Our tunnelling customers lift steel arches with loaders and scaffolds, then bring in a second machine for the anchor holes. We want one wheeled rig with three booms that sets the arches and drills the anchors, 30 a year.

1. Work in sections up to 16 m wide and 10 m high.
2. Hold a 3 t crown piece and two 1.5 t leg pieces at the same time, and stand them plumb. The ribs are I16 to I25, with flanges 88 to 118 mm wide.
3. Put a worker with tools (2,000 N) beside each piece, to bolt and weld it. EN 280 applies.
4. Drill anchor holes 4 m deep and 45 mm across on both sides at once, and knock off loose rock where the legs stand.
5. At work, the rig may take up at most 5.2 m of the floor's width.
6. Travel on its own diesel at 12 km/h and up 25% ramps. Clear the road by 300 mm and turn within a 9 m radius, measured at the wheels. It can't turn round in the tunnel, so the driver must see ahead both ways.
7. Protect a driver at the face end from falling rock to ISO 3449 level II.
8. Work on the site's 380 V supply, from a 400 A outlet, with 159 kW installed. Site water comes by a DN50 claw coupling.
9. Weigh no more than 45 t, for the temporary bridges.
10. Cost no more than €650,000 to build.
11. We are a steel fabricator with a machine shop. Casting patterns and press tools don't pay at this number. Our edge tumbler takes pieces up to 300 mm; larger ones are brushed by hand.

# The design

**What the arch and the rock ask for**

The crown piece weighs 29.4 kN and is held up to 2.23 m from its turret's axis, with the jib level and out. The hardest sideways load comes from drilling: the feed's foot pad presses on a side wall with 27.6 kN, 9.55 m from the boom's swing axis. That is 264 kNm.

**Decisions**

1. **Two-stage telescopic booms.** Each extends by 2 × 2,000 mm. On a side boom at full stroke, 1,870 mm of each sliding tube stays inside the next. A single 4,000 mm stage with the same overlap needs a side boom's outer tube of 6.2 m, against 4.2 m, and that would hang far ahead of the wheels.

2. **Folded boom tubes.** Each section is an octagon, made of two folded halves of 12 mm plate. With 3 t and the second stage out, the inner tube (230 × 320 mm) carries about 280 kNm at the mouth. Over 853 cm³ that is about 330 MPa. S355 leaves almost nothing in hand, so the tubes are wear steel 450 HB. I count on only 690 MPa, because welding softens it. Bronze pads on all eight walls take twist as well as bending, and shims take up the tubes' welding errors.

3. **Cylinders swing the booms.** A 480 mm worm drive gives 20 kNm, a thirteenth of what the wall thrust asks. Each post therefore turns on a 160 mm king pin. The side booms have 200/90 mm cylinders, set outboard.

4. **Level heads.** A cylinder behind each head holds it level. The lift cylinder feeds it oil in proportion, and a tilt sensor trims the rest. Side heads, turrets and feeds turn on self-locking worm drives. These turn the full load only while the head is within 10° of level, so the controller stops the lift beyond that.

5. **Jibs that stand upright.** They rise to 90°, so an arch stands plumb under a level basket. The toothed jaws are parallel at 100 mm, near the middle of the flange range. Each side gripper's beam also houses a breaker for loose rock.

6. **Rope-driven drill feed.** A direct cylinder with 4 m of stroke is over 8 m long when extended, and the aluminium feed beam is 5.4 m. A 2,000 mm cylinder with a sheave at each end moves the drill twice as far. Its 39 kN becomes 20 kN at the drill. The 10 mm ropes break at 95 kN.

7. **Four steered, driven wheels.** With 22° of steering and a 4.82 m wheelbase, steering one axle gives about 14 m radius at the outer front wheel, which misses the 9 m. Steering both gives about 7.6 m. The front axle swings by 3.6°, so all four wheels bear on rough ground. I estimate 14.8 t on each front tyre with the booms in. Solid rubber of this size carries about 9 t, so the tyres are cast polyurethane.

8. **Sliding front jacks, fixed rear ones.** The front jacks slide out by 660 mm. At the corner of the load chart one carries about 300 kN, 910 mm beyond the box's mouth: 273 kNm, or 186 MPa in the S355 slider at its slotted section.

9. **Two driving places.** The front seat lies low between the rails, under a 10 mm S355 canopy that is lowered for boom work. The rear cab looks the other way. The gearbox has the same three speeds in reverse.

10. **Electric work, diesel travel.** Two 55 kW drilling packs, a 30 kW boom pack, an 11 kW water pump and a 7.5 kW compressor make 158.5 kW. The 138.5 kW diesel couldn't drive them all, and it would fill the heading with fumes.

11. **Cost.** Plate is cut, folded and welded throughout, with no patterns to pay for. One cylinder type serves all four jacks, and one 80 mm pin serves the nose, jib swing and side swing.

**What the hardest-worked axes need and have**

| Axis, at its worst place | Needs | Has |
|---|---|---|
| Centre lift, 15° below level, 2 m out | 325 kNm load, about 255 own weight and crew | 950 kN × 0.73 m = 692 kNm |
| Side swing, held at 45° outboard | 264 kNm | 789 kN × 0.37 m = 291 kNm, at relief pressure |
| Centre levelling | about 124 kNm | 503 kN × 0.27 m = 136 kNm |
| Side levelling, boom 15° down, head trimmed 9.5° up, feed drawn in | 55 kNm load, about 23 own weight and crew | 503 kN × 0.16 m = 81 kNm |
| Centre turret, head leaning 10° | 11 kNm load, about 1 own weight | 20 kNm |
| Jib lift, 10° below level | 56 kNm load, about 4 own weight | 385 kN × 0.19 m = 73 kNm |
| Jib swing, jib upright | 17 kNm | 147 kN × 0.26 m = 38 kNm |
| Side gripper tilt | 10 kNm | 86 kN × 0.15 m = 13 kNm |
| Feed turn, held with the foot pad on the wall | 27.6 kN × 0.70 m = 19 kNm | 20 kNm, self-locking; the supplier must confirm what it holds at rest |
| Front jack | about 300 kN | 307 kN lifting, 387 kN held at relief pressure |
| Travel, 25% ramp | 90 kN | 4,000 Nm × 22.2 / 0.62 m = 143 kN |

**Oil, power and water out to the heads**

- The centre boom's lines run over two trays, laid out for an energy chain. The chain itself isn't in the model yet and must be added. The side booms have wrapped bundles in hanging loops, one for each stage, with about 8% spare length at full stroke.
- Hose clamps are open combs with a bolted bar, so a made-up hose is laid in from the side.
- A drum on each feed keeps the drill's hoses taut.
- The trailing cable winds on a reel at the rear. It feeds a gasketed cabinet, whose units all come out through its door.

**Making**

- Frame, pedestals, posts, heads and grippers: S355 plate and hollow section, cut, welded and then bored.
- Boom tubes, post cheeks, nose cheeks, hanger cheeks, centre head cheeks and jaw pads: wear steel 450 HB.
- Covers, bay walls and roofs, tanks and cabinet: S235 sheet. Covers over 300 mm have their edges brushed at the bench.
- Pins: 42CrMo4, turned. Pivot bushes and boom pads: phosphor bronze. Feed slides and drill rod bushes: acetal.
- Feed beams: 6061-T6 profile, sawn and drilled.
- Bought: cylinders, worm drives, axles, wheels, diesel and gearbox, pump sets, drills, breakers, valves, switchgear and sensors.

**Assembly and service**

1. Weld the frame with its pedestals and bays, then bore and paint it.
2. Fit outriggers, jacks and the front driving place.
3. Bring the manifold and cooler up between the rails. Hang the axles, then fit the engine and shafts.
4. Fit pump sets, tanks, cabinet, covers and wheels.
5. Pin each post into its pedestal. Nest each boom from the smallest section outward, and pin it on.
6. Add heads, turrets, jibs, baskets, grippers and feeds.
7. Fit the rear cab and reel, lay the hoses, fill, flush and test under load.

Main pins are greased through their ends. Mouth pads unbolt from outside and are renewed after 3 mm of wear.

**Check against the brief**

1. Section: met. With 2,000 mm of telescope out, the crown jaws reach 10.8 m high, and the side jaws reach past 8 m from the middle.
2. Loads: the cylinders hold them by calculation, but the centre levelling one has only 136 kNm for about 124, so the weights behind that must be worked out exactly before release, and the side levelling ones have almost nothing in hand with the boom fully down and the head trimmed up, even with the feed drawn in. That and stability are to be tested. While a loaded side boom points below level, the controller must keep its head from being trimmed above level, and its feed drawn in; a side cylinder then has 503 kN × 0.188 m = 95 kNm for the 78 it needs. The load limiter allows full loads only up to 2,000 mm out, and 40% at full, level reach. Jaws for 88 to 118 mm flanges: met, they shut to under 70 mm and open to 270 mm. Arches plumb: met, with the jib at 90° on a basket trimmed level.
3. Platforms: rails are 1,100 mm high, and the basket stays within 4° of level by oil alone. EN 280 is to be tested, once the basket's floor and rails have been worked out for the worker's 2,000 N. The fold-out gangway has no rails, so the worker stays clipped on. A harness alone isn't enough up there: the gangway must go, and the worker bolts and welds from inside the basket. Whether every joint is within reach is to be tested.
4. Holes: met, 4,000 mm with a 45 mm bit, two drills at once. Breakers are fitted on both sides.
5. Floor: met, 4.64 m over the front feet.
6. Speed: 14.9 km/h by gearing, to be tested; the tyre supplier must still confirm 16 t at 15 km/h, and I must work out how far a front tyre's load rises above 14.8 t facing down a 25% ramp. Ramp: met by thrust. Clearance: met, 355 mm under the rear feet. Turning: about 7.6 m, to be tested. A driving place faces each way, but the front driver's view past the drawn-in heads and baskets is to be tested.
7. Falling rock: to be tested by a drop. The rear cab's 6 mm roof isn't sized for it.
8. Supply: missed. The motors alone take 158.5 kW and about 292 A; three basket welders (250 A × 30 V = 7.5 kW each) and the 1.4 kW charger make it about 182 kW, against 159. Either the buyer allows these on top, which is still to be asked, or the pump sets must shrink. The main breaker is set to 300 A, so the welders must be locked out while all the motors run. How warm the cable gets while wound on its reel is to be worked out. Water coupling: met, DN50 at the tail.
9. Mass: 38 t, met; to be weighed.
10. Cost: not costed. Shared parts and welded plate serve it, but the sum against €650,000 must be drawn up from suppliers' prices before release.
11. Shop: met, with no castings or pressings of our own. The boom tubes' 25 mm bend radius is too tight for 12 mm wear plate, which can crack below three to four times its thickness. It must grow to 4 × 12 = 48 mm, and folding it is to be tested; all eight walls keep less flat for their pads, which are to be worked out again. The feed beam's profile does need an extrusion die at the supplier's.

One more weak spot: the side booms' hose loops hang low when drawn in, and the right one can brush the front jack's cap. It carries oil at 250 bar and the welder's 380 V cable, and with its boom level and straight ahead, either side's loop hangs beside the front seat, about 1.1 m up (2,550 − 1,440 mm). The controller must keep the loops clear of the jacks, the front hoods and the driving place.

The model that follows still has the tight bends, the pads worked out for them and the gangway. It lacks the centre boom's energy chain, and has nothing that limits the trim, keeps the feed drawn in while a loaded side boom points below level, keeps the loops off the jacks, hoods and driving place, or locks out the welders while all the motors run. All eight must be put right before it is released.

design.py (build123d, millimetres) builds the pieces and their assembly, and ends with product, the parts list, where each made piece names the folder of its shop programs. Part 1 of 9:

FILE: design.py
"""Three-boom tunnel arch erector and anchor drill: wheeled carrier, telescopic booms, baskets, grippers, two drill feeds."""

import math
from collections import defaultdict, namedtuple
from functools import cache

from build123d import *


# The carrier lies in the product's frame, its nose toward -y and the front jacks at y = 0.
# Every boom link has a frame of its own: X along the link, Z up.
X, Y, Z = Vector(1, 0, 0), Vector(0, 1, 0), Vector(0, 0, 1)


def grid(du, dv, at=(0, 0), nu=2, nv=2):
    return [(at[0] + (i - (nu - 1) / 2) * du, at[1] + (j - (nv - 1) / 2) * dv) for i in range(nu) for j in range(nv)]


def ring(diameter, count, at=(0, 0)):
    return [(at[0] + diameter / 2 * math.cos(k * math.tau / count), at[1] + diameter / 2 * math.sin(k * math.tau / count)) for k in range(count)]


def shifted(points, to):
    return [(x + to[0], y + to[1]) for x, y in points]


# Materials and finishes
S355, S235 = "structural steel S355", "mild steel S235"
GREEN_PAINT, BLUE_PAINT, BLACK_PAINT, GREY_PAINT = "#7fcb28 paint", "#1b5fc0 paint", "#1b1c1f paint", "#a2a5a4 paint"
GREEN, BLUE, BLACK, GREY = (S355, GREEN_PAINT), (S355, BLUE_PAINT), (S355, BLACK_PAINT), (S355, GREY_PAINT)
TEMPERED = "wear steel 450 HB"
GREEN_STRONG, GREY_STRONG = (TEMPERED, GREEN_PAINT), (TEMPERED, GREY_PAINT)
GREEN_SHEET, BLUE_SHEET, BLACK_SHEET, GREY_SHEET = (S235, GREEN_PAINT), (S235, BLUE_PAINT), (S235, BLACK_PAINT), (S235, GREY_PAINT)
PLATED = (S235, "zinc steel")
PIN_STEEL = ("alloy steel 42CrMo4", "chrome")
BRONZE = ("phosphor bronze", "bronze")
WEAR_STEEL = ("wear steel 450 HB", GREEN_PAINT)
SLIDING = ("acetal (POM)", "black plastic")

# Fits and fasteners
# Bolts are class 10.9 and go in with thread locker; washers and the bushes' spiral grease grooves are left out
WELD_GAP = 0.4  # on the diameter of a hole that a boss is welded into
# All cut edges are brushed before folding, welding and coating. The break is drawn on covers, trays and the panels by the crew only
EDGE_BREAK = 0.3
SIDE_PLAY = 1  # between an eye and each cheek of its fork
PIN_PLAY = 0.08  # off a cylinder's pin
MAIN_PLAY = 0.22  # off a main pin; a bush's bore closes by 0.1 of it as the bush is pressed in
CLEAR = {4: 4.5, 6: 6.6, 8: 9, 10: 11, 12: 13.5, 16: 17.5, 20: 22, 24: 26}  # ISO 273 medium
HEXAGON = {6: (10, 4), 8: (13, 5.3), 10: (16, 6.4), 12: (18, 7.5), 16: (24, 10), 20: (30, 12.5), 24: (36, 15)}  # ISO 4017: across flats, head height
SMALL_PIN, RAM_PIN, HEAD_PIN, FOOT_PIN, KING_PIN = PIN_SIZES = (30, 50, 60, 80, 160)
LEVEL_PIN, JIB_SWING_PIN = HEAD_PIN, FOOT_PIN
CIRCLIP = {30: (28.6, 1.5), 50: (47, 2), 60: (57, 2)}  # DIN 471: groove diameter, thickness
PIN_HEAD, PIN_TAIL, PIN_PROUD = 7, 8, 22  # head height; length past the circlip's cheek; past the keeper's cheek
PIN_FLOAT = 0.6  # between cheek and circlip: twice the tolerance of a welded fork
KEEPER, KEEPER_BITE, KEEPER_BOLTS = (40, 110, 10), 8, 76  # DIN 15058 axle holder: plate, depth of the slot, bolt pitch
Bearing = namedtuple("Bearing", "seat length boss")
BUSH = {HEAD_PIN: Bearing(72, 60, 100), FOOT_PIN: Bearing(92, 90, 120), KING_PIN: Bearing(180, 170, 230)}
BUSH_FLANGE, BUSH_PRESS, PUCK_PRESS, SEAT_RELIEF, GROOVE_PLAY, KEEPER_PLAY = 5, 0.1, 0.05, 2, 0.1, 1
NIPPLE, NIPPLE_PITCH, NIPPLE_TAP = 14, 1.5, 12  # a grease nipple's thread, and its depth in a main pin
GREASEWAY, GREASEWAY_DEPTH, GREASE_HOLE, DRILL_POINT = 12.5, 165, 7, 0.3  # along the pin; from that depth on, and across it; a point's height over its diameter

# Hydraulics
WORKING_BAR, RELIEF_BAR, GAUGE_LENGTH = 250, 315, 60
# A cylinder: bore, rod and tube diameters, closed length, stroke; pin size and fork widths (0: bolted at both ends); side of its holding valve;
# the pressure that it pushes with.
Ram = namedtuple("Ram", "bore rod tube closed stroke pin base_fork rod_fork valve bar", defaults=(0, 0, 0, 0, WORKING_BAR))
SLEW_D, SLEW_HEIGHT, SLEW_BORE, SLEW_PCD, SLEW_BOLTS = 480, 110, 220, 420, 8  # worm slew drive
SLEW_TORQUE = 20000  # N m: 560 at the motor, through the 85:1 worm at 42 %
FLANGE_D, FLANGE_PLATE, TURRET_FLANGE = 470, 20, 35
DOWEL, DOWEL_PCD, DOWEL_LENGTH = 25, 330, 15  # two in each face of a slew drive

Pose = namedtuple("Pose", "swing lift first second pitch beam turret jib jib_swing jib_out tilt feed_turn feed_tilt advance drill", defaults=(0, 0, 0, 0))
POSE = {
    "left": Pose(-14, 12.8, 130, 1410, 9.2, -12, 0, 54, 5, 0, 29, -12.5, 35, 185, 795),
    "centre": Pose(0, 26.7, 435, 430, 4.6, 0, 2, 35, -4, 0, -6),
    "right": Pose(17.2, 12.5, 130, 1000, 1.5, -2, 1, 57, -10, 0, 21, 13.7, 41, 690, 945),
}
HAND = {"left": -1, "centre": 0, "right": 1}

# Ranges of the boom axes
SWING_RANGE, LIFT_RANGE, LEVEL_RANGE = (-45, 45), (-15, 60), (-24.5, 60)  # the head mirrors the lift, and can be trimmed nose up
BEAM_RANGE, TURRET_RANGE, JIB_RANGE, JIB_SWING_RANGE = (-60, 60), (-60, 60), (-10, 90), (-20, 20)  # the jib stands an arch plumb under a level basket
SIDE_TILT_RANGE, CROWN_TILT_RANGE, JAW_RANGE = (18, 108), (-30, 30), (-55, 12)  # the jaws are parallel at 0
JAW_POSE = -33
FEED_TURN_RANGE, FEED_TILT_RANGE = (0, 180), (-30, 90)  # the feed turns outboard, away from the basket, and points backward in transport

Section = namedtuple("Section", "width height corner")
BOOM_WALL, BOOM_BEND, BOOM_PLATE, TAIL_PLATE, NOSE_CHEEK = 12, 25, 20, 25, 30
# The welded tubes are straightened and gauged. Each mouth pad's shim is then chosen from 0 to 4 mm, and each tail pad is faced to suit,
# for this play a side at the stroke's tightest place
PAD_THICKNESS, PAD_SHIM, MOUTH_PLAY, TAIL_PLAY = 16, 2, 0.75, 1.5
INNER, BOOM_STEP = Section(230, 320, 60), BOOM_WALL + PAD_SHIM + PAD_THICKNESS + MOUTH_PLAY
MIDDLE, OUTER = (Section(INNER.width + 2 * out, INNER.height + 2 * out, INNER.corner + out * (2 - math.sqrt(2))) for out in (BOOM_STEP, 2 * BOOM_STEP))

# Pedestals and swing posts: from the swing axis, at the height of the boom's foot pin
FOOT_Z, FOOT_X = 2550, 300
SWING_AXIS = {"left": (-750, 4980), "centre": (0, 4605), "right": (750, 4980)}
KING_LOW, KING_HIGH, KING_PLATE = -885, -255, 50
KING_FORK, FLAG_BOLTS = KING_HIGH - KING_LOW, grid(115, 70, (-57.5, 0))
PEDESTAL_FRONT, PEDESTAL_BACK, PEDESTAL_WIDTH, PEDESTAL_PLATE = -330, -1150, 265, 25
POST_FORK = OUTER.width + 2 * (BOOM_PLATE + BUSH_FLANGE + SIDE_PLAY)
POST_CHEEK, POST_PLATE, POST_BACK, POST_FRONT, POST_RIB_Z = 25, 20, 60, 420, -490
POST_LEDGE_Z, POST_GUSSET_X = -420, (150, 270, 390)
SWING_Z, SWING_BASE, SWING_TIP = -380, (-1100, 300), (-20, 330)
SWING_RAM = Ram(125, 70, 146, 850, 480, RAM_PIN, 150, 90)  # on the centre boom
SIDE_SWING_Z, SIDE_SWING_BASE, SIDE_SWING_TIP, SIDE_SWING_PLATE, SIDE_SWING_EYE = -470, (-1170, 400), (110, 420), 30, 95
SIDE_SWING_RAM = Ram(200, 90, 230, 945, 615, FOOT_PIN, 240, 240)
LIFT_BASE, LIFT_TIP = (670, -770), (2280, -370)

# Booms: from the foot pin
LIFT_RAM = Ram(220, 110, 250, 1735, 1060, FOOT_PIN, POST_FORK, OUTER.width, -1)
NOSE_SIDE = INNER.width / 2 + NOSE_CHEEK
ROOT_X, TAIL_GAP = -100, 330  # the outer section's tail; from one tail to the next, retracted
SIDE_OUTER, CENTRE_OUTER, MIDDLE_LENGTH, SIDE_INNER, CENTRE_INNER = 4200, 3760, 4200, 4540, 4250
NOSE, NOSE_COVER_END = 900, -490  # from the inner section's end to the head's pin; from that pin
COLLAR, COLLAR_RIM, COLLAR_RIB_Y, COLLAR_RIB_Z, PLUG_WELD = 280, 48, 40, 88, 44
# Pads bear on all eight walls, at mouth and tail: those on the slants and in pairs on the sides take the twist.
# They are renewed after 3 mm of wear; the bolts end 5 to 9 mm under a new face, by the shim.
PAD, PAD_BOLTS = (250, 96, PAD_THICKNESS), grid(110, 0, nv=1) + grid(200, 0, nv=1)  # at the mouth, top and bottom
NARROW_PAD, NARROW_PAD_BOLTS, PAD_SIDE_Z = (250, 60, PAD_THICKNESS), grid(160, 0, nv=1), 56  # at the mouth, slants and sides
PUCK_D, PUCK_SPIGOT, PUCK_X = 84, 25, (60, 150, 240)  # at the tail, top and bottom
SMALL_PUCK_D, SLANT_PUCK_X, SIDE_PUCK_X = 56, (60, 150), (60,)  # at the tail, slants and sides
PUCK_HEIGHT = BOOM_STEP - BOOM_WALL - TAIL_PLAY
TELE_RAM, TELE_Z, TELE_BOLTS = Ram(100, 70, 115, TAIL_GAP, 2000), 86, 124
TELE_TAIL, TELE_CONE, BARREL_GUIDE, BARREL_GUIDE_BOLTS = 260, (60, 15), 10, grid(160, 0, (0, 30 - TELE_Z), nv=1)
TRAY_Y, TRAY_WIDTH, TRAY_DEPTH, TRAY_SHEET = 400, 170, 70, 4
UPPER_TRAY, LOWER_TRAY, UPPER_TRAY_Z, LOWER_TRAY_Z, TRAY_ARM = 3900, 2700, 30, -310, 50
CHAIN_BEND_X = 980  # on the middle section, while both stages are equally far out; the chain is long enough for both strokes

# Heads: from the pin in the boom's nose
HEAD_WIDTH, HEAD_CHEEK, HEAD_PLATE, HEAD_FRONT, HEAD_BACK = 218, 16, 12, 145, -75
SIDE_LEVEL_TIP, SIDE_LEVEL_BASE = (-228, 140), (-205, -775)  # on the nose; on the head
CENTRE_LEVEL_TIP, CENTRE_LEVEL_BASE = (-370, 110), (-185, -1110)
SIDE_LEVEL_RAM = Ram(160, 80, 184, 648, 352, LEVEL_PIN, HEAD_WIDTH - 2 * HEAD_CHEEK, INNER.width)  # its gland is 98 long
CENTRE_LEVEL_RAM = SIDE_LEVEL_RAM._replace(closed=845, stroke=525)
SLEW_SEAT = SLEW_HEIGHT / 2 + FLANGE_PLATE  # from a slew drive's middle to the back of its flange
BEAM_SLEW_Z, FEED_SLEW, HANGER_HOLE = -920, (-40, 0, 365), (30, -570)
BEAM_WIDTH, BEAM_BOTTOM, BEAM_TAIL, BEAM_NOSE = 250, -320, -400, 165
SIDE_TURRET, CENTRE_TURRET, CENTRE_BOTTOM = (1310, 0, 50), (1360, 0, -785), -1215
GUSSET_X, REST_X, REST_HEIGHT, REST_STRIP_X = 70, -100, 150, (105, 310)
SOCKET_WAY = 54  # in a top plate, under the rear bolt of the turret's drive

# Turrets and baskets: from the middle of the turret's slew drive
TURRET_FORK, TURRET_CHEEK, TURRET_DECK = 340, 20, 15
JIB_PIVOT, JIB_BASE, JIB_CRANK = (300, 480), (-620, 230), (-126, -227)
JIB_RAM = Ram(140, 80, 165, 750, 410, RAM_PIN, TURRET_FORK, 80)
BASKET_BACK, BASKET_FRONT, SIDE_BASKET, CENTRE_BASKET, BASKET_Z, BASKET_HEIGHT = -750, -30, 980, 760, 410, 1100  # rails, toe boards and floor slots to EN 280
BASKET_FLOOR, RAIL, RAIL_WALL, KICK, KICK_SHEET, MID_RAIL_Z = 5, 40, 3, 155, 3, 910
GATE_SLEEVE, GATE_WALL, GATE_LENGTH = 50, 4, 90
BASKET_X, BASKET_DEPTH = (BASKET_BACK + BASKET_FRONT) / 2, BASKET_FRONT - BASKET_BACK
BASKET_BOLTS = grid(520, 240, (BASKET_X, 0))
TOP_RAIL_Z = BASKET_Z + BASKET_FLOOR + BASKET_HEIGHT - RAIL / 2
GANGWAY_INSET, GANGWAY_WIDTH, GANGWAY_LENGTH, GANGWAY_DEPTH, GANGWAY_PLATE = 175, 232, 660, 47, 8
LOCK_AT, LOCK_PIN, LOCK_LENGTH = (-32, 23), 10, 28
VALVE_FEET, VALVE_FOOT, BOOM_VALVE_X, VALVE_Y, VALVE_Z = (390, 110), 13, -720, 70, 1290
CONSOLE_PLATE, CONSOLE_WIDTH, VALVE_HOOD_SHEET, WELDER_X, WELDER_INSET = 12, 500, 4, -555, 135
CENTRE_TOP, CENTRE_VALVE_X, CENTRE_NODE_AT = -920, 690, (0, -210)

# Jibs: from the knuckle's swing pin
KNUCKLE, KNUCKLE_PLATE, CRANK_PLATE, KNUCKLE_FORK = 200, 20, 25, 152  # from the lift pin to the swing pin
DECK_BACK = 60  # the knuckle's decks start so far from the lift pin
JIB_SWING_BASE, JIB_SWING_TIP = (150, 310), (480, 220)  # on the knuckle; on the sleeve
STEM, STEM_WALL, STEM_BACK, STEM_END, STEM_CAP, FORK_PLATE, FORK_RIB_Y = 200, 10, 170, 1050, 16, 25, 75
LINER, LINER_BOLTS, LINER_SHIM, LINER_PLAY = (360, 150, PAD_THICKNESS), grid(240, 0, nv=1), 4, 0.5
SLEEVE_BORE = STEM + 2 * (LINER_PLAY + LINER[2] + LINER_SHIM)
SLEEVE_PLATE, SLEEVE_SIDE, SLEEVE_BACK, SLEEVE_MOUTH, SLEEVE_BAND = 20, 10, 130, 780, (110, 8)
JIB_SWING_RAM = Ram(100, 50, 118, 425, 215, SMALL_PIN, KNUCKLE_FORK, SLEEVE_BORE)
STEM_RAM = Ram(63, 40, 76, STEM_END - SLEEVE_BACK - SLEEVE_PLATE, 250)
SIDE_WRIST, SIDE_TILT_BASE, CROWN_WRIST, CROWN_TILT_BASE = (1230, 230), (930, 175), (1230, 0), (970, -150)

# Grippers: from the wrist pin, X along the beam, Y toward the arch
GRIP_TUBE, GRIP_WALL, GRIP_Y, GRIP_PLATE = 160, 8, 150, 16
GRIP_NEAR, GRIP_FAR = GRIP_Y - GRIP_TUBE / 2, GRIP_Y + GRIP_TUBE / 2
CROWN_NEAR, CROWN_FAR = 60, 160
SIDE_BEAM, SIDE_JAWS, SIDE_TAIL, SIDE_TILT_TIP = (-1090, 110), (-810, -330), -920, (-1020, -120)
CROWN_BEAM, CROWN_JAWS, CROWN_TILT_TIP = (-590, 480), (-270, 270), (720, -50)
SIDE_TILT_RAM = Ram(80, 45, 95, 745, 440, SMALL_PIN, STEM, GRIP_TUBE)
CROWN_TILT_RAM = Ram(63, 36, 76, 466, 300, SMALL_PIN, STEM, GRIP_TUBE, -1)
# The jaws are parallel on the 88 to 118 mm flanges of I16 to I25 ribs (GB/T 706); their tips shut to under 70, and open to 270 (crown) and 325
JAW_PIVOT, JAW_BASE, JAW_OPENING, JAW_LEVER = (110, -135), (0, 205), 100, 120  # (y, z)
JAW_TAIL = tuple(Vector(JAW_PIVOT) - (X * JAW_LEVER).rotate(Axis.Z, -JAW_POSE))[:2]
JAW_FORK, JAW_PLATE, JAW_REACH = 90, 25, (54, 118)  # the toothed strips lie so far beyond the beam
JAW_PAD, JAW_STRIP, JAW_TEETH = 16, 12, (12, 16, 4)  # a strip's height and thickness; count, pitch and depth of its teeth
JAW_RAM = Ram(63, 36, 76, 290, 140, SMALL_PIN, JAW_FORK, JAW_FORK + 2 * (JAW_PLATE + SIDE_PLAY))
CHISEL_D, CHISEL_OUT, CHISEL_STROKE, BREAKER_PORT, ACCUMULATOR_X, ACCUMULATOR_PORT = 45, 600, 30, -140, (-550, -438), 166

# Feed positioners: from the middle of the upright slew drive
TILT_Z, TILT_WALL, BRACKET_RIB_X = 335, 440, 80
CRADLE, CRADLE_WALL, CRADLE_BACK, CRADLE_FRONT = (260, 120), 8, -500, 1300
CRADLE_Y = TILT_WALL + SLEW_HEIGHT + FLANGE_PLATE + CRADLE[0] / 2
FEED_VALVES_AT, FEED_NODE_AT = (110, 205), (215, 410)  # (y, z) on the rear rib
CLAMP_X, CLAMP_PLATE = (-380, 1190), 15

# Feeds: from the middle of the beam's front end
FEED_LENGTH, FEED_NOSE, ROD_LENGTH, HOLE_DEPTH = 5590, 190, 4305, 4000
FEED_PLATE, CARRIAGE_PLATE = 16, 12
FEED_BEAM = FEED_LENGTH - FEED_NOSE - FEED_PLATE
FEED_WIDTH, FEED_HEIGHT, FEED_RAIL, FEED_WEB, FEED_CHANNEL = 220, 200, 20, 80, 66
FEED_END_BOLTS, FEED_GROOVE = grid(152, 174), (50, 66, 3)  # a groove's two edges from the middle of a face, and its depth
FEED_WINDOW = (-110, -190, -270, -1340)
SLIDE, SLIDE_LAP, SLIDE_PLAY, SLIDE_BOLTS, SLIDE_CAP = (200, 60, 50), 20, 0.3, 130, 3  # slide block; how far it laps the rail
SLIDE_Y = FEED_WIDTH / 2 + SLIDE_LAP  # its bolts
FEED_Z = CRADLE[1] / 2 + CLAMP_PLATE + (SLIDE[2] - FEED_RAIL + FEED_HEIGHT) / 2  # the beam's middle above the cradle's
CARRIAGE_Z = (FEED_HEIGHT - FEED_RAIL + SLIDE[2]) / 2  # underside of the carriages
ADVANCE_X, ADVANCE_PAD, ADVANCE_GUSSET, ADVANCE_BOLTS = -1710, (250, 160, 16), 10, grid(75, 70, (145, 0), nu=3)
ADVANCE_RAM = Ram(80, 56, 95, 2020, 1400, bar=55)  # sets the foot pad on the rock with 28 kN
SPACER_D, SPACER_FLANGE = 22, 36  # steel sleeves take the bolts' preload through the slide blocks
# The front bush guides the rod over its land; the bit comes home, clear all round
GUIDE_BORE, GUIDE_LAND, BIT_POCKET, POCKET_CONE = 42, 44, 52, 10
ROD_Z, ROD_HEX, BIT_D, BIT_OUT, SHANK = 235, 35, 45, 40, 200
DRILL_HOME, STEADY_HOME = FEED_NOSE - BIT_OUT - ROD_LENGTH, -110 - HOLE_DEPTH / 2
FEED_RAM, FEED_RAM_Z, SHEAVE_D, SHEAVE_Y = Ram(56, 45, 68, FEED_BEAM + STEADY_HOME - 60, HOLE_DEPTH // 2, bar=160), 40, 130, 50
# The drill is fed with 20 kN, by 10 mm compacted ropes of grade 2160 that break at 95 kN.
ROPE_Z, STUD, TERMINAL = (FEED_HEIGHT / 2 - 2, -16), 90, 80  # the ropes' ends at the carriage and at the end plates; thread and swage of a terminal
STEADY_X, STEADY_PLATE, RETAINER, RETAINER_PCD = 70, 25, 4, 98
RETAINER_BOLTS = ring(RETAINER_PCD, 2, (0, ROD_Z))
DRILL_X, DRILL_FEET, GUIDE_SEAT, FOOT_PAD = -720, (400, 80), 70, (270, 80)
# The hose drum rides behind the drill on the feed cylinder's barrel, at half its speed
DRUM_X, DRUM_Y, DRUM_Z = SLIDE[0] / 2 - FEED_BEAM - STEADY_HOME, 258, 170  # from the steady, outboard
DRUM_D, DRUM_WIDTH, DRUM_RIM, DRUM_SHEET = 356, 172, 420, 3
DRUM_LUG, DRUM_LUG_Y, DRUM_BOLTS = 16, (76, 150), grid(50, 0, (-25, 0), nv=1)
HOSE_BRACKET, HOSE_BRACKET_X, HOSE_BRACKET_BOLTS = 100, -3000, grid(70, 36, (0, 10))
ADVANCE_LOOP = 1280  # along the cradle, where the hoses turn back while the feed is drawn in

# Hoses, cables and sensors
# Hose ends, clips, and the edge trim and grommets of the holes that lines pass are left out
Run = namedtuple("Run", "d finish", defaults=("black rubber",))
MAIN_HOSE, WORK_HOSE, SUCTION_HOSE, RETURN_HOSE, ROPE, WIRE = Run(26), Run(15), Run(50), Run(64), Run(10, "blackened steel"), Run(2, "zinc steel")
MAINS_CABLE, MOTOR_CABLE, STARTER_CABLE, LOOM, LEAD, EARTH = Run(46), Run(28), Run(18), Run(14), Run(8), Run(15, "#a8c820 plastic")
HOSE_WAY, ROOT_HOSE_Y, STEM_HOSE_Y, CRADLE_HOSE_Y, FEED_HOSE_Z = 38, 76, -66, 86, 88  # a hole for a pair of hoses, and its places
BOOM_WRAP, FEED_WRAP, JIB_WRAP, STRAP = Run(104), Run(84), Run(72), Run(112, "#f07030 plastic")  # sleeves and spiral wrap round the bundles
CLAMP_Y, CLAMP_WIDTH, GUIDE_Y, GUIDE_Z, GUIDE_WAY = 44, 256, 52, (-55, 165), 68
# Clamps and guides are open combs with a bolted bar, so that made-up hoses are laid in from the side.
COMB_PLATE, COMB_HORN, COMB_BAR = 16, 20, (25, 6, 270)
CLAMP_BOLTS = grid(0, CLAMP_WIDTH - COMB_HORN, (CLAMP_Y + MAIN_HOSE.d / 2 + 2, 0), nu=1)  # (y, z), in the tips of the horns
GUIDE_BOLTS = grid(0, 100, (GUIDE_Y + GUIDE_WAY / 2, sum(GUIDE_Z) / 2), nu=1)  # between its two ways
NOSE_CLAMPS, SLEEVE_CLAMPS, CONSOLE_CLAMP = (-740, -670, -600), (670, 750), 940
RISER_X, RISER_Y, RISER_SWAY = {"left": -290, "centre": 450, "right": 530}, 5180, {"left": 470, "right": 260}
HOSE_RING, HOSE_RING_PLATE = (250, -350), 10
STRAPS = {"middle boom": ((3930, 300, -1100), (0.2, 0, 1)), "nose": ((-1400, 215, -760), (0.55, 0, 0.85))}  # place and direction
# The lowest points of the two loops under a side boom: each hangs deep enough to stay slack at its own stage's full stroke
FIRST_LOOP = (3620, 300, -1440)
SECOND_LOOP = {"left": ((-2250, 225, -1150), (-1800, 225, -1150)), "right": ((-1750, 225, -1380), (-1550, 225, -1280))}
LOOP_TOPS = (3520, 3700)  # along the outer section, where the lower and the upper bundle turn down into the first loop
SENSOR_BOLTS, SENSOR_X, SENSOR_Y, SENSOR_Z, SENSOR_PLATE, TILT_SENSOR_AT = grid(0, 50, nu=1), 1300, 80, 55, 12, (80, -455)

# Carrier: frame and running gear
AXLE_Y, AXLE_Z, TRACK, KINGPIN_X, SHAFT_DROP, PINION = (1260, 6080), 700, 2180, 820, 80, 400  # the jacks hold the tyres 80 off the floor
TYRE_D, TYRE_WIDTH, RIM_D = 1240, 310, 610  # 12.00-24
WHEEL_PCD, WHEEL_BOLTS, HUB_FACE, WHEEL_DISC = 335, 10, 300, 18  # ISO 4107 hub, M20 bolts for its M22 studs
WHEEL_BORE, HUB_SPIGOT = 281, 280.8  # ISO 4107: the hub centres the wheel
STEER_RANGE, STEER_ARM, STEER_Z, STEER_BASE_X, STEER_EAR = (-22, 22), (-50, 280), 70, 150, 16
AXLE_SEAT, AXLE_SWING = 35, 3.6  # under the rails at the rear; the front axle swings until its pads meet the rails
TRUNNION_D, TRUNNION_Y, TRUNNION_WIDTH = (120, 170), (-265, 310), 50  # ahead of the front axle and behind it, on the pinion's axis
PIVOT_BEAM, PIVOT_BEAM_Y, PIVOT_PLATE_Z, PIVOT_HOSE_WAY = (180, 100), 400, 850, (305, 930)
PIVOT_PLATE = 50
PIVOT_BOLTS, THRUST_BOLTS = grid(65, 0, (0, PIVOT_PLATE_Z + 70), 3, 1), grid(270, 120, (0, PIVOT_BEAM_Y))
AXLE_BEAM, AXLE_KINGPIN, STUB_AXLE = (210, 260), 70, 140
HALF_SHAFT, CROWN_RATIO, HUB_RATIO = 50, 3.7, 6
STEER_RAM = Ram(80, 40, 95, 500, 240, SMALL_PIN, 50, 50)
FRAME_RAIL, FRAME_WALL, FRAME_X, FRAME_LOW, FRAME_FRONT, REAR_END = (200, 350), 16, 480, 880, 150, 7850
FRAME_TOP, FRAME_INSIDE, FRAME_OUTSIDE = FRAME_LOW + FRAME_RAIL[1], FRAME_X - FRAME_RAIL[0] / 2, FRAME_X + FRAME_RAIL[0] / 2
FRAME_PLATE, BULKHEAD, WALL, SKIN, COVER = 25, 20, 10, 6, 3
FRAME_HOLE, FRAME_HOLES = 240, ((3300, 680), (4700, 680))  # (y, z)
FRAME_SLOT_Y = (2400, 3050, 3950, 4600)  # each frame side is welded to its rail round these slots too
CROSS_MEMBER_Y, BRACKET_Y = (1930, 4925, 6600), (5850, 6140)
PEDESTAL_WEB_Y = (4700, CROSS_MEMBER_Y[1], 5350, 5765, 6140)  # the second and the fourth carry the ends of the centre pedestal
RAIL_KNEE_X = (FRAME_X - 60, FRAME_X, FRAME_X + 60)  # gussets under the front end of each rail
AXLE_BOLTS = [p for s in (-1, 1) for p in grid(120, 270, (s * FRAME_X, 0))]
BASE_Z, BASE_FRONT, BASE_BACK = FOOT_Z + KING_LOW - KING_PLATE, 4400, 6160  # underside and ends of the pedestal base
ENGINE_Y, ENGINE_Z, ENGINE_FEET_X, BEARER_Y, OUTPUT_Y = 3750, 760, 340, (2750, 3900), (4120, 4430)

# Carrier: outriggers
BOX, BOX_WALL, BOX_Z, BOX_ENDS = (150, 450), 12, 1005, (-1020, 1220)
SLIDER, SLIDER_LENGTH, SLIDER_WEB, SLIDER_DOUBLER, SLIDER_SHOE = (120, 400), 2100, 16, 12, (200, 96, 12)
SHOE_X, SHOE_BOLTS = BOX_ENDS[1] - SLIDER_SHOE[0] / 2, (-55, 55)
JACK_X, JACK, JACK_WALL, JACK_LOW, JACK_TOP, JACK_HOSE_X = 2130, 260, 14, 580, 1520, 1930
LEG, LEG_WALL, LEG_LOW, LEG_LENGTH, FOOT_PIN_Z, FOOT_D, JACK_PLATE = 220, 12, 170, 825, 80, 380, 35
LEG_PAD, LEG_PAD_Z = 5.5, (545, 775)
JACK_PORT, JACK_HOSE_Y = 34, -58  # hoses and sensor meet the barrel so far under the cap, above the drawn-in leg
OUTRIGGER_RAM = Ram(63, 40, 76, 2340, 660)
JACK_RAM = Ram(125, 80, 146, 890, 550)  # front and rear
REAR_JACK, REAR_JACK_TOP, REAR_GUIDE_Z, REAR_FOOT = (1200, 5200), 1370, 640, (220, 25)

# Carrier: bodywork, cabs and reel
BAY_INSIDE, BODY_SIDE = FRAME_OUTSIDE + FRAME_PLATE, 1305
FLOOR_Z, ROOF_Z, SHELF_Z = 490, 1595, 1130  # top of the floor, underside of the roof, top of the shelf
BAY_Y, BAY_END, JACK_BULKHEAD, BELLY_GAP = (2025, 3555, 5085), 5325, 12, 360  # cross walls of the side bays; the gap under the shafts
CANOPY_RAM_Y = AXLE_Y[0] + PIVOT_BEAM_Y + PIVOT_BEAM[0] / 2 + REAR_JACK[1] - BAY_Y[2] - JACK_BULKHEAD / 2  # on a rear jack's seat, behind the pivot beam
DOOR_POST, DOOR_BOLT_Z, DOOR_BOLT_EDGE, HANDLE_BOLTS = (90, 8), (600, 1480), 25, 120
HATCH_LAP, LOUVRE = 26, 10
FILTER_HATCH, REAR_HATCH, TAIL_HATCH = (-1090, -830, 4170, 4430), (6915, 7775, 672, 1330), (-300, 300, 680, 1220)  # openings
HOOD = [(440, 460), (440, 1255), (1120, 1465), (BAY_Y[0] - WALL / 2, 1465)]  # (y, z)
REAR_SIDE, REAR_WALL_Y, REAR_FLOOR_Z, DECK_Z, DECK_BEARER = 1200, 6850, 650, 1400, 160
DECK_BOLTS = grid(2 * FRAME_X, 1000, (0, 7050))
CAB_X, CAB_Y, CAB_HEIGHT, CAB_POST, CAB_SHEET = (-1190, 720), (6300, 7820), 1540, 80, 4
SCREEN = (1640, 680, 1080)  # width, height, and its middle above the deck
DOORWAY, SIDE_WINDOW = (-620, 120, 100, 1420), (210, 660, 740, 1420)  # from the cab's middle and the deck
DUCT_DEPTH, DUCT_HATCH_SHIFT, SEAT_RISER = 200, (-220, -310), 320  # the duct takes a second tail hatch, so far forward and down
DUCT_HATCH = tuple(edge + DUCT_HATCH_SHIFT[k // 2] for k, edge in enumerate(TAIL_HATCH))
MAINS_WAY, REEL_HOSE_WAY, DESK_WAY = (630, 6750), (835, 6570), (190, 7560)  # through the deck
LADDER_Y, LADDER, LADDER_X, RUNG_PITCH, GRAB_AT, GRAB_BOLTS = 6980, (320, 80), -1265, 280, (7222, 1950), grid(400, 0, nv=1)  # to ISO 2867
# The front driver sits over the axle, his legs ahead of it: the floor lies 440 under the cushion, the pedals 770 from his hip
SEAT_Z, SEAT_Y, WELL_Y, WELL_Z = 1000, 1130, (300, 900), 700
BELLY_GUARD_Y, BELLY_GUARD_Z, CANOPY_Z = 570, 460, 1574
# The canopy is sized for the 11.6 kJ of ISO 3449 level II: its two posts are fully plastic at 75 kN m, and are pinned in their sleeves
CANOPY_PLATE, CANOPY_POST, CANOPY_SLEEVE, CANOPY_RIB = 10, (80, 120, 8), (100, 140, 9), (150, 20)
CANOPY_FOOT_Z, CANOPY_RAM_Z, CANOPY_PIN, CANOPY_PIN_Z, CANOPY_PIN_LENGTH = 470, 825, 25, 1280, 155
CANOPY_POST_X, CANOPY_Y = FRAME_INSIDE - CANOPY_SLEEVE[0] / 2, CROSS_MEMBER_Y[0] - BULKHEAD / 2 - CANOPY_SLEEVE[1] / 2
CANOPY_RAM = Ram(50, 36, 62, CANOPY_Z - CANOPY_RAM_Z, 610, bar=40)  # raises the canopy to 1,040 above the cushion (ISO 3411)
REEL, REEL_D, REEL_DRUM, REEL_WIDTH = (835, 6850, 2040), 1160, 508, 240
# 200 cm3 at 70 bar and 60 l/min, through 5:1 at 80 %: 1.7 to 3.3 kN on a cable that bears 5.4, at 6 km/h or more.
# The carrier is held to first gear while the plug is out of its parking socket.
REEL_TORQUE, REEL_SPEED = 900, 360
GUARD_SLOT, FAIRLEAD = (REEL[0] + 85, REAR_SIDE - 50, DECK_Z + 70, DECK_Z + 300), (60, 4, LADDER[0])
SLIP_RING_D, ROTOR_BOLTS, ROTOR_FLANGE, PLUG_FEET, PLUG_AT = 200, grid(175, 175), 8, grid(130, 130), (960, 7730)
HEAD_LAMP, TAIL_LAMP, LAMP_BOLTS, WORK_LAMP_X, GUARD = (620, 700), (890, 1320), 60, (-780, 0, 780), (330, 110, 230)
SELECTOR, SELECTOR_Z, SELECTOR_HANGER_X = (300, 110, 70), HEAD_LAMP[1], 90

# Carrier: where the units stand
BAY_X, CARRIER_VALVES = 960, (0, 2120, 950)
PACK_Y, PACK_FEET, UNIT_FEET, BOOM_PACK_AT = 2790, grid(400, 350, (0, -200)), grid(280, 400), (0, 7345)
OIL_TANK, FUEL_TANK, TANK_SHEET, TANK_FOOT, TANK_FOOT_BOLTS = (620, 1280, 915), (540, 800, 330), 4, 25, 420
TANK_OUTLETS, TANK_OUTLET_Z, TANK_LID, TANK_STUB = (-20, 70, 150), 177, 8, (54, 40)
SUCTION_VALVE, CLEAN_OUT, CLEAN_OUT_AT, CLEAN_OUT_RING, BAFFLE_Y = 70, 300, (150, 300), 12, -200
OIL_TANK_AT, FUEL_TANK_AT, BATTERY_AT = (-BAY_X, 4330), (-890, 7345), (890, 7345)
PANEL_AT, PANEL, PANEL_BOLTS = (680, 4300), (1340, 1060, 4), grid(380, 600, (320, 0), 2, 3)
CABINET_DEPTH, CABINET_FRAME, CABINET_RIM, CABINET_LAND = 617, 10, 40, (24, 6)  # the door is bolted down on the land
GASKET = (15, 8)  # width and free thickness
MOUNTING_PLATE, MOUNTING_GAP, GEAR_LUG = (PANEL[0], 970, 6), 15, (24, 18, 6)
GEAR_X = PANEL[2] + MOUNTING_GAP + MOUNTING_PLATE[2]  # the mounting plate's face
GEAR_BOLT_OUT, BREAKER_DEPTH, EARTH_LUG, INLET_BOLTS = 10, 140, 4, grid(100, 0, nv=1)
NODE, NODE_WALL, NODE_FLOOR, NODE_FEET, NODE_AT = (250, 170, 60), 4, 13, (270, 90), (0, 1080)
BOARD, BOARD_HOLES, BOARD_Z, GLAND_Z, LID_SCREWS = (200, 130, 1.6), grid(94, 120, nu=3), 18, 36, grid(234, 154)
STOP_BOLTS, STOP_AT = grid(50, 0, nv=1), (90, 1425)
MANIFOLD_Z, MANIFOLD, COOLER_Y, EXHAUST_AT, ENGINE_PUMP, WATER_INLET, EARTH_STUD = 1190, (440, 150, 150), 5650, (-290, 3060), (300, 4400,
        1180), (-470, 760), (900, 4500)
MANIFOLD_FEET, PORT_PITCH, RETURN_Z = (320, 110), 48, 1500
HOSE_GUIDES = (1000, 1750, 3100)

# Pins: diameter, and the width over the fork
PINS = {
    "Steering pin": (SMALL_PIN, STEER_RAM.base_fork + 2 * STEER_EAR),
    "Foot pin": (FOOT_PIN, POST_FORK + 2 * POST_CHEEK),
    "Saddle pin": (FOOT_PIN, OUTER.width + 2 * BOOM_PLATE),
    "Swing base pin": (RAM_PIN, SWING_RAM.base_fork + 2 * POST_PLATE),
    "Crank pin": (RAM_PIN, SWING_RAM.rod_fork + 2 * POST_PLATE),  # the jib's crank is as wide
    "Nose pin": (FOOT_PIN, SIDE_SWING_RAM.base_fork + 2 * SIDE_SWING_PLATE),  # also the jib's swing; the side booms' swing cylinders are the widest
    "Level rod pin": (LEVEL_PIN, 2 * NOSE_SIDE),  # also the hose drum's axle
    "Level base pin": (LEVEL_PIN, HEAD_WIDTH),
    "Jib lift pin": (HEAD_PIN, TURRET_FORK + 2 * TURRET_CHEEK),
    "Jib base pin": (RAM_PIN, TURRET_FORK + 2 * TURRET_CHEEK),
    "Sleeve lug pin": (SMALL_PIN, SLEEVE_BORE + 2 * SLEEVE_PLATE),
    "Wrist pin": (HEAD_PIN, STEM + 2 * FORK_PLATE),
    "Tilt base pin": (SMALL_PIN, STEM + 2 * FORK_PLATE),  # the gangway's hinge is as wide
    "Tilt rod pin": (SMALL_PIN, GRIP_TUBE + 2 * GRIP_PLATE),  # the knuckle's arm and the moving jaws are as wide
    "Jaw base pin": (SMALL_PIN, JAW_RAM.base_fork + 2 * JAW_PLATE),
}


# ---------------------------------------------------------------- sketch and feature helpers

MADE, BOUGHT = {}, {}


def title(make):
    words = make.__name__.split("_")[1:]
    text = " ".join(w.capitalize() if w[0] == "m" and w[1:2].isdigit() else w for w in words)
    return text[0].upper() + text[1:]


def folder(name):
    return name.lower().replace(" ", "_")


def made(stock):
    """Lists a piece that the shop makes, with its material and finish."""
    def listed(make):
        MADE[title(make)] = stock
        return cache(make)
    return listed


def bought(name, finish=None, kg=None, threads=(), material="steel C45", **words):
    """Lists a standard part or a unit that is sold as such."""
    def listed(make):
        entry = {"bought": name, "finish": finish, "material": finish and material, "grams": kg and kg * 1000, "threads": list(threads), **words}
        BOUGHT[title(make)] = {k: v for k, v in entry.items() if v}
        return cache(make)
    return listed


def aim(point, way, across=None):
    """The place at a point whose Z runs along a way."""
    way = Vector(way).normalized()
    across = Vector(across or (Y if abs(way.X) > 0.9 else X))
    return Plane(Vector(point), across - way * across.dot(way), way).location


def belt(nodes):
    """The face inside a belt laid anticlockwise through corners (x, y) and round circles (x, y, r); r < 0 is hollow."""
    nodes = [(Vector(n[0], n[1]), n[2] if len(n) > 2 else 0) for n in nodes]
    normals, edges = [], []
    for (a, r), (b, s) in zip(nodes, nodes[1:] + nodes[:1]):
        way, lean = (b - a).normalized(), (r - s) / (b - a).length
        normals.append(way * lean + way.cross(Z) * math.sqrt(1 - lean ** 2))
    for k, ((a, r), (b, s)) in enumerate(zip(nodes, nodes[1:] + nodes[:1])):
        if r:
            edges.append(Edge.make_tangent_arc(a + normals[k - 1] * r, Z.cross(normals[k - 1]), a + normals[k] * r))
        edges.append(Edge.make_line(a + normals[k] * r, b + normals[k] * s))
    return Face(Wire(edges))


def outline(*nodes, mode=Mode.ADD):
    """Adds a plate's outline to the sketch."""
    turn = sum(a[0] * b[1] - a[1] * b[0] for a, b in zip(nodes, nodes[1:] + nodes[:1]))
    add(belt(nodes if turn >= 0 else nodes[::-1]), mode=mode)


def folded(thickness, radius, *corners):
    """Adds the section of a folded sheet to the sketch; the metal lies left of the line through the corners."""
    points = [Vector(c) for c in corners]
    lefts = [Z.cross((b - a).normalized()) for a, b in zip(points, points[1:])]
    bends = []
    for point, m, n in zip(points[1:], lefts, lefts[1:]):
        r = radius + thickness if m.cross(n).Z > 0 else -radius
        centre = point + (m + n) * (r / (1 + m.dot(n)))
        bends.append((centre.X, centre.Y, r))
    end, start = points[-1] + lefts[-1] * thickness, points[0] + lefts[0] * thickness
    add(belt([corners[0], *bends, corners[-1], (end.X, end.Y), *((x, y, thickness - r) for x, y, r in bends[::-1]), (start.X, start.Y)]))


def panel(u0, u1, v0, v1, radius=0, mode=Mode.ADD):
    """Adds a rectangle between limits to the sketch."""
    with Locations(((u0 + u1) / 2, (v0 + v1) / 2)):
        if radius:
            RectangleRounded(u1 - u0, v1 - v0, radius, mode=mode)
        else:
            Rectangle(u1 - u0, v1 - v0, mode=mode)


def window(u0, u1, v0, v1, radius):
    panel(u0, u1, v0, v1, radius, Mode.SUBTRACT)


def holes(diameter, *points):
    with Locations(*points):
        Circle(diameter / 2, mode=Mode.SUBTRACT)


def slots(length, width, *points, angle=0):
    with Locations(*points):
        SlotOverall(length, width, rotation=angle, mode=Mode.SUBTRACT)


def keeper_offset(pin):
    return pin / 2 - KEEPER_BITE + KEEPER[0] / 2


def kept_eye(pin, at, angle):
    """A pin's bore, and the two tapped holes of its keeper in the given direction."""
    holes(pin, at)
    holes(12, *(Vector(at) + Vector(keeper_offset(pin), s * KEEPER_BOLTS / 2).rotate(Axis.Z, angle) for s in (-1, 1)))


def boss_hole(pin, at=(0, 0)):
    holes(BUSH[pin].boss + WELD_GAP, at)


def slew_holes(at=(0, 0)):
    """The bolt circle of a slew drive, holes that take its dowels in any quarter turn, and the hose way through its middle."""
    holes(DOWEL, *ring(DOWEL_PCD, 4, at))
    holes(CLEAR[20], *ring(SLEW_PCD, SLEW_BOLTS, at))
    holes(120, at)


def hollow_section(width, height, wall):
    RectangleRounded(width, height, 2 * wall)
    RectangleRounded(width - 2 * wall, height - 2 * wall, wall, mode=Mode.SUBTRACT)


def block(x0, x1, y0, y1, z0, z1, mode=Mode.ADD):
    with Locations((x0, y0, z0)):
        Box(x1 - x0, y1 - y0, z1 - z0, align=Align.MIN, mode=mode)


def drum(diameter, way, start, end, through=(0, 0, 0), mode=Mode.ADD):
    """A cylinder along a way, measured from a point on its axis."""
    with Locations(aim(Vector(through) + way * ((start + end) / 2), way)):
        Cylinder(diameter / 2, abs(end - start), mode=mode)


def bore(diameter, way, start, end, through=(0, 0, 0)):
    drum(diameter, way, start, end, through, Mode.SUBTRACT)


def break_edges(part, thickness, size):
    """Chamfers a sheet's cut edges on both faces, but for its bolt holes. Size 0 leaves the blank as it is cut."""
    def across(edge):
        return abs(edge.length - thickness) < 0.001

    if size:
        rims = [edge for face in part.faces() if any(map(across, face.edges())) for edge in face.edges() if not across(edge)]
        chamfer([edge for edge in rims if not edge.is_closed or 2 * edge.radius > CLEAR[24]], size)


def taps(size, depth, points, face=Plane.XY):
    """Tapped holes of a bought unit, at points of a face whose normal runs into the unit."""
    pitch = {4: 0.7, 6: 1, 8: 1.25, 10: 1.5, 12: 1.75, 16: 2, 20: 2.5, 24: 3}[size]
    return [{"male": False, "d": size, "pitch": pitch, "from": tuple(face.from_local_coords((*p, 0))),
            "to": tuple(face.from_local_coords((*p, depth)))} for p in points]


def tap_holes(threads):
    for thread in threads:
        way = Vector(thread["to"]) - Vector(thread["from"])
        bore(thread["d"], way.normalized(), 0, way.length, thread["from"])


def ram_name(duty, ram):
    extras = ", greased bushes in its eyes" * bool(ram.pin) + f", reducing and relief valve sealed at {ram.bar} bar" * (ram.bar < WORKING_BAR)
    return f"hydraulic {duty} cylinder {ram.bore}/{ram.rod} x {ram.stroke}, {WORKING_BAR} bar, with load-holding valve{extras}"


# ---------------------------------------------------------------- fasteners, pins, bushes and bosses


def hexagon_bolt(size, length):
    flats, height = HEXAGON[size]
    with BuildPart() as part:
        with BuildSketch():
            RegularPolygon(flats / 2, 6, major_radius=False)
        extrude(amount=height)
        drum(size, Z, -length, 0)
    return part.part


@bought("ISO4017 M6x12")
def make_bolt_m6x12():
    return hexagon_bolt(6, 12)


@bought("ISO4017 M6x25")
def make_bolt_m6x25():
    return hexagon_bolt(6, 25)


@bought("ISO4017 M8x20")
def make_bolt_m8x20():
    return hexagon_bolt(8, 20)


@bought("ISO4017 M12x25")
def make_bolt_m12x25():
    return hexagon_bolt(12, 25)


@bought("ISO4017 M12x35")
def make_bolt_m12x35():
    return hexagon_bolt(12, 35)


@bought("ISO4017 M12x65")
def make_bolt_m12x65():
    return hexagon_bolt(12, 65)


@bought("ISO4017 M16x40")
def make_bolt_m16x40():
    return hexagon_bolt(16, 40)


@bought("ISO4017 M20x45")
def make_bolt_m20x45():
    return hexagon_bolt(20, 45)


def socket_screw_m20(length):
    with BuildPart() as part:
        drum(30, Z, 0, 20)
        drum(20, Z, -length, 0)
        with BuildSketch(Plane.XY.offset(20)):
            RegularPolygon(8.5, 6, major_radius=False)
        extrude(amount=-11, mode=Mode.SUBTRACT)
    return part.part


@bought("ISO4762 M20x55")
def make_screw_m20x55():
    return socket_screw_m20(55)

@bought("ISO4032 M16")
def make_nut_m16():
    with BuildPart() as part:
        with BuildSketch():
            RegularPolygon(HEXAGON[16][0] / 2, 6, major_radius=False)
            holes(16, (0, 0))
        extrude(amount=14.8)
    return part.part


def circlip(pin):
    groove, thickness = CIRCLIP[pin]
    with BuildPart() as part:
        with BuildSketch():
            Circle(pin / 2 + 4)
            Circle(groove / 2, mode=Mode.SUBTRACT)
            panel(0, pin, -2, 2, mode=Mode.SUBTRACT)
        extrude(amount=-thickness)
    return part.part


@bought("circlip DIN 471 30 x 1.5", "blackened steel", material="spring steel", flexible=True)
def make_circlip_30():
    return circlip(SMALL_PIN)


@bought("circlip DIN 471 50 x 2", "blackened steel", material="spring steel", flexible=True)
def make_circlip_50():
    return circlip(RAM_PIN)


@bought("circlip DIN 471 60 x 2", "blackened steel", material="spring steel", flexible=True)
def make_circlip_60():
    return circlip(LEVEL_PIN)


CIRCLIPS = {SMALL_PIN: make_circlip_30, RAM_PIN: make_circlip_50, LEVEL_PIN: make_circlip_60}


def headed_pin(size, grip):
    """A cylinder pin: a head at one end, a circlip groove and a lead-in at the other."""
    groove, thickness = CIRCLIP[size]
    with BuildPart() as part:
        drum(size - PIN_PLAY, Z, -grip / 2 - PIN_TAIL, grip / 2)
        drum(size + 8, Z, grip / 2, grip / 2 + PIN_HEAD)
        rims = part.edges().filter_by(GeomType.CIRCLE).sort_by(Axis.Z)
        chamfer([rims[0], rims[-1]], 1)
        with BuildSketch(Plane.XY.offset(-grip / 2 - PIN_FLOAT)):
            Circle(size)
            Circle(groove / 2, mode=Mode.SUBTRACT)
        extrude(amount=-thickness - GROOVE_PLAY, mode=Mode.SUBTRACT)
    return part.part


def greaseway(size, end, outlet):
    """From the nipple in a pin's end to the room between its bushes; fresh grease drives dirt out at their flanges."""
    for diameter, top, floor in grease_steps(end, outlet):
        bore(diameter, Z, floor, top)
        with Locations(aim(Z * floor, -Z)):
            Cone(diameter / 2, 0, DRILL_POINT * diameter, align=(Align.CENTER, Align.CENTER, Align.MIN), mode=Mode.SUBTRACT)
    bore(NIPPLE, Z, end - NIPPLE_TAP, end)
    bore(GREASE_HOLE, Y, 0, size, (0, 0, outlet))


def grease_steps(end, outlet):
    """Diameter, top and floor of each step of a greaseway."""
    floor, step = outlet - GREASE_HOLE, end - GREASEWAY_DEPTH
    return [(GREASEWAY, end, floor)] if floor >= step else [(GREASEWAY, end, step), (GREASE_HOLE, step, floor)]


def grease_outlet(size, cheek):
    """Just past the first bush, from the outer face of a fork's cheek."""
    return cheek - BUSH[size].length - (65 if size == KING_PIN else 40)


NIPPLE_THREAD = [{"male": True, "d": NIPPLE, "pitch": NIPPLE_PITCH, "from": (0, 0, 0), "to": (0, 0, -7)}]


@bought("grease nipple DIN 71412 A, M14 x 1.5", "zinc steel", threads=NIPPLE_THREAD)
def make_grease_nipple():
    with BuildPart() as part:
        with BuildSketch():
            RegularPolygon(8.5, 6, major_radius=False)
        extrude(amount=3)
        drum(NIPPLE, Z, -7, 0)
        drum(6.5, Z, 3, 10)
    return part.part


def kept_pin(size, grip):
    """A main pin: a keeper plate in its slot holds it in and stops it turning."""
    with BuildPart() as part:
        drum(size - MAIN_PLAY, Z, -grip / 2, grip / 2 + PIN_PROUD)
        chamfer(part.edges().filter_by(GeomType.CIRCLE), 2)
        block(size / 2 - KEEPER_BITE, size, -size, size, (grip - KEEPER_PLAY) / 2, (grip + KEEPER_PLAY) / 2 + KEEPER[2], Mode.SUBTRACT)
        greaseway(size, grip / 2 + PIN_PROUD, grease_outlet(size, grip / 2))
    return part.part


@made(PLATED)
def make_keeper_plate():
    with BuildPart() as part:
        with BuildSketch():
            RectangleRounded(KEEPER[0], KEEPER[1], 5)
            holes(CLEAR[12], *grid(0, KEEPER_BOLTS, nu=1))
        extrude(amount=KEEPER[2] / 2, both=True)
    return part.part


def flanged_bush(pin):
    """Pressed into its boss; the flange takes the side thrust."""
    seat, length, _ = BUSH[pin]
    with BuildPart() as part:
        drum(seat + BUSH_PRESS, Z, -length, 0)
        drum(seat + 20, Z, 0, BUSH_FLANGE)
        chamfer(part.edges().filter_by(GeomType.CIRCLE).sort_by(Axis.Z)[0], 1)
        bore(pin, Z, -length, BUSH_FLANGE)
        chamfer(part.edges().filter_by(GeomType.CIRCLE).group_by(Axis.Z)[-1].sort_by(SortBy.RADIUS)[0], 1)
    return part.part


@made(BRONZE)
def make_head_bush():
    return flanged_bush(HEAD_PIN)


@made(BRONZE)
def make_foot_bush():
    return flanged_bush(FOOT_PIN)


@made(BRONZE)
def make_king_bush():
    return flanged_bush(KING_PIN)


def boss_length(fork):
    return fork - 2 * BUSH_FLANGE - SIDE_PLAY


def pivot_boss(pin, fork):
    """Thick tube with a bush seat at each end; the room between the bushes holds the grease."""
    seat, length, boss = BUSH[pin]
    half = boss_length(fork) / 2
    with BuildPart() as part:
        drum(boss, Z, -half, half)
        bore(seat - 6, Z, -half, half)
        for way in (Z, -Z):
            bore(seat, way, half - length - SEAT_RELIEF, half)
        chamfer([e for e in part.edges().filter_by(GeomType.CIRCLE) if abs(e.arc_center.Z) > half - 1 and e.radius < boss / 2 - 1], 1)
    return part.part


@made(PIN_STEEL)
def make_steering_pin():
    return headed_pin(*PINS["Steering pin"])


@made(PIN_STEEL)
def make_foot_pin():
    return kept_pin(*PINS["Foot pin"])


@made(PIN_STEEL)
def make_saddle_pin():
    return kept_pin(*PINS["Saddle pin"])


@made(PIN_STEEL)
def make_swing_base_pin():
    return headed_pin(*PINS["Swing base pin"])


@made(PIN_STEEL)
def make_crank_pin():
    return headed_pin(*PINS["Crank pin"])


@made(PIN_STEEL)
def make_nose_pin():
    return kept_pin(*PINS["Nose pin"])


@made(PIN_STEEL)
def make_level_rod_pin():
    return headed_pin(*PINS["Level rod pin"])


@made(PIN_STEEL)
def make_level_base_pin():
    return headed_pin(*PINS["Level base pin"])


@made(PIN_STEEL)
def make_jib_lift_pin():
    return kept_pin(*PINS["Jib lift pin"])


@made(PIN_STEEL)
def make_jib_base_pin():
    return headed_pin(*PINS["Jib base pin"])


@made(PIN_STEEL)
def make_sleeve_lug_pin():
    return headed_pin(*PINS["Sleeve lug pin"])


@made(PIN_STEEL)
def make_wrist_pin():
    return kept_pin(*PINS["Wrist pin"])


@made(PIN_STEEL)
def make_tilt_base_pin():
    return headed_pin(*PINS["Tilt base pin"])


@made(PIN_STEEL)
def make_tilt_rod_pin():
    return headed_pin(*PINS["Tilt rod pin"])


@made(PIN_STEEL)
def make_jaw_base_pin():
    return headed_pin(*PINS["Jaw base pin"])


# ---------------------------------------------------------------- cylinders and slew drives


def eye_diameter(ram):
    return 1.6 * ram.pin + 16


def chamber(ram):
    """From the base: where the tube starts, where its bore starts, and the piston's length."""
    neck = eye_diameter(ram) / 2 + 2 if ram.pin else 0
    return neck, neck + (0.15 * ram.bore if ram.pin else 45), 0.25 * ram.bore + 8


BASE_TAP, ROD_TAP = taps(20, 35, [(0, 0)], Plane.YZ), taps(20, 42, [(0, 0)], Plane.ZY)


def ram_barrel(ram, gauge_ports=()):
    """Along X from its base; a base eye lies along Y."""
    neck, floor, piston = chamber(ram)
    gland = floor + piston + ram.stroke
    end = min(gland + ram.bore, ram.closed - neck - 10)
    with BuildPart() as part:
        drum(ram.tube, X, neck, end)
        chamfer(part.edges().filter_by(GeomType.CIRCLE), ram.tube / 20)
        if ram.pin:
            half = ram.base_fork / 2 - SIDE_PLAY
            drum(eye_diameter(ram), Y, -half, half)
            block(0, neck, -min(half - 2, ram.tube / 3), min(half - 2, ram.tube / 3), -0.6 * ram.pin, 0.6 * ram.pin)
            bore(ram.pin, Y, -half, half)
        else:
            tap_holes(BASE_TAP)
        if ram.valve:
            block(floor + 60, floor + 170, -30, 30, *sorted((ram.valve * ram.bore / 3, ram.valve * (ram.tube / 2 + 40))))
            drum(18, X, floor + 170, gland, (0, 0, ram.valve * (ram.tube / 2 + 6)))
        bore(ram.bore, X, floor, gland)
        bore(ram.rod, X, gland, end)
        tap_holes(gauge_ports)
    return part.part


def ram_rod(ram):
    """Back along -X from its eye or tapped end, with the piston."""
    _, floor, piston = chamber(ram)
    with BuildPart() as part:
        drum(ram.rod - 0.4, X, floor - ram.closed, -0.6 * ram.pin)
        drum(ram.bore - 0.6, X, floor - ram.closed, floor - ram.closed + piston)
        if ram.pin:
            half = ram.rod_fork / 2 - SIDE_PLAY
            drum(eye_diameter(ram), Y, -half, half)
            bore(ram.pin, Y, -half, half)
        else:
            tap_holes(ROD_TAP)
    return part.part


@bought("pressure transducer 400 bar, M12, 24 V, CANopen Safety", "chrome", 0.12, [taps(12, 12, [(0, 0)], Plane.YX)[0] | {"male": True}], "stainless steel 304")
def make_pressure_sensor():
    # Reads a cylinder's chamber behind its holding valve, for the load-moment limiter
    with BuildPart() as part:
        with BuildSketch():
            RegularPolygon(11, 6, major_radius=False)
        extrude(amount=10)
        drum(12, Z, -12, 0)
        drum(21, Z, 10, GAUGE_LENGTH)
    return part.part


SLEW_NAME = "worm slew drive gearbox 480 mm, heavy double-row series, 85:1, self-locking, with dowels, 160 cm3 orbit motor and absolute encoder"
SLEW_BASE_TAPS = taps(20, 32, ring(SLEW_PCD, SLEW_BOLTS), Plane.XY.offset(-SLEW_HEIGHT / 2))
SLEW_RING_TAPS = taps(20, 38, ring(SLEW_PCD, SLEW_BOLTS), Plane.YX.offset(-SLEW_HEIGHT / 2))


def dowels(way):
    for point in ring(DOWEL_PCD, 2):
        drum(DOWEL - PIN_PLAY, way, SLEW_HEIGHT / 2, SLEW_HEIGHT / 2 + DOWEL_LENGTH - 3, point)
        with Locations(aim(Vector(point) + way * (SLEW_HEIGHT / 2 + DOWEL_LENGTH - 1.5), way)):
            Cone((DOWEL - PIN_PLAY) / 2, DOWEL / 2 - 2, 3)


def drive_housing():
    """The gearing and its motor lie on the +X side."""
    with BuildPart() as part:
        drum(SLEW_D - 16, Z, -SLEW_HEIGHT / 2, -35)
        drum(SLEW_D, Z, -35, 15)
        worm = (SLEW_D / 2 + 50, 0, 0)
        block(170, worm[0], -120, 120, -35, 12)
        drum(98, Y, -170, 170, worm)
        drum(84, Y, -330, -170, worm)
        block(worm[0] - 48, worm[0] + 48, -320, -240, -46, 46)
        drum(58, Y, 170, 220, worm)
        bore(SLEW_BORE + 61, Z, -SLEW_HEIGHT / 2, 15)
        bore(SLEW_BORE + 101, Z, -35.2, -9.8)
        dowels(-Z)
        tap_holes(SLEW_BASE_TAPS)
    return part.part


def drive_ring():
    with BuildPart() as part:
        drum(FLANGE_D, Z, 15.2, SLEW_HEIGHT / 2)
        drum(SLEW_BORE + 60, Z, -45, 15.2)
        drum(SLEW_BORE + 100, Z, -35, -10)
        bore(SLEW_BORE, Z, -45, SLEW_HEIGHT / 2)
        dowels(Z)
        tap_holes(SLEW_RING_TAPS)
    return part.part


@bought(SLEW_NAME, BLACK_PAINT, 62, SLEW_BASE_TAPS)
def make_slew_housing():
    return drive_housing()


@bought(SLEW_NAME, BLACK_PAINT, 38, SLEW_RING_TAPS)
def make_slew_ring():
    return drive_ring()


def slew_flange(thickness):
    with BuildPart() as part:
        with BuildSketch():
            Circle(FLANGE_D / 2)
            slew_holes()
        extrude(amount=thickness / 2, both=True)
    return part.part


@made(GREEN)
def make_slew_flange():
    return slew_flange(FLANGE_PLATE)


@made(GREEN)
def make_flange_gusset():
    with BuildPart() as part:
        with BuildSketch(Plane.YZ):
            outline((0, 0), (0, -190), (15, -190), (95, -15), (95, 0))
        extrude(amount=12 / 2, both=True)
    return part.part


# ---------------------------------------------------------------- carrier frame

RAIL_LENGTH = (REAR_END - WALL - FRAME_FRONT) / 2


def tank_bolts(tank):
    return grid(TANK_FOOT_BOLTS, tank[1] - 300)


@made(BLACK)
def make_frame_rail():
    with BuildPart() as part:
        with BuildSketch():
            hollow_section(FRAME_RAIL[0], FRAME_RAIL[1], FRAME_WALL)
        extrude(amount=RAIL_LENGTH)
    return part.part


@made(BLACK)
def make_cross_member():
    with BuildPart() as part:
        with BuildSketch(Plane.XZ):
            panel(-FRAME_INSIDE, FRAME_INSIDE, FRAME_LOW, FRAME_TOP)
            slots(320, 140, (0, FRAME_LOW + FRAME_RAIL[1] / 2))
        extrude(amount=BULKHEAD / 2, both=True)
    return part.part
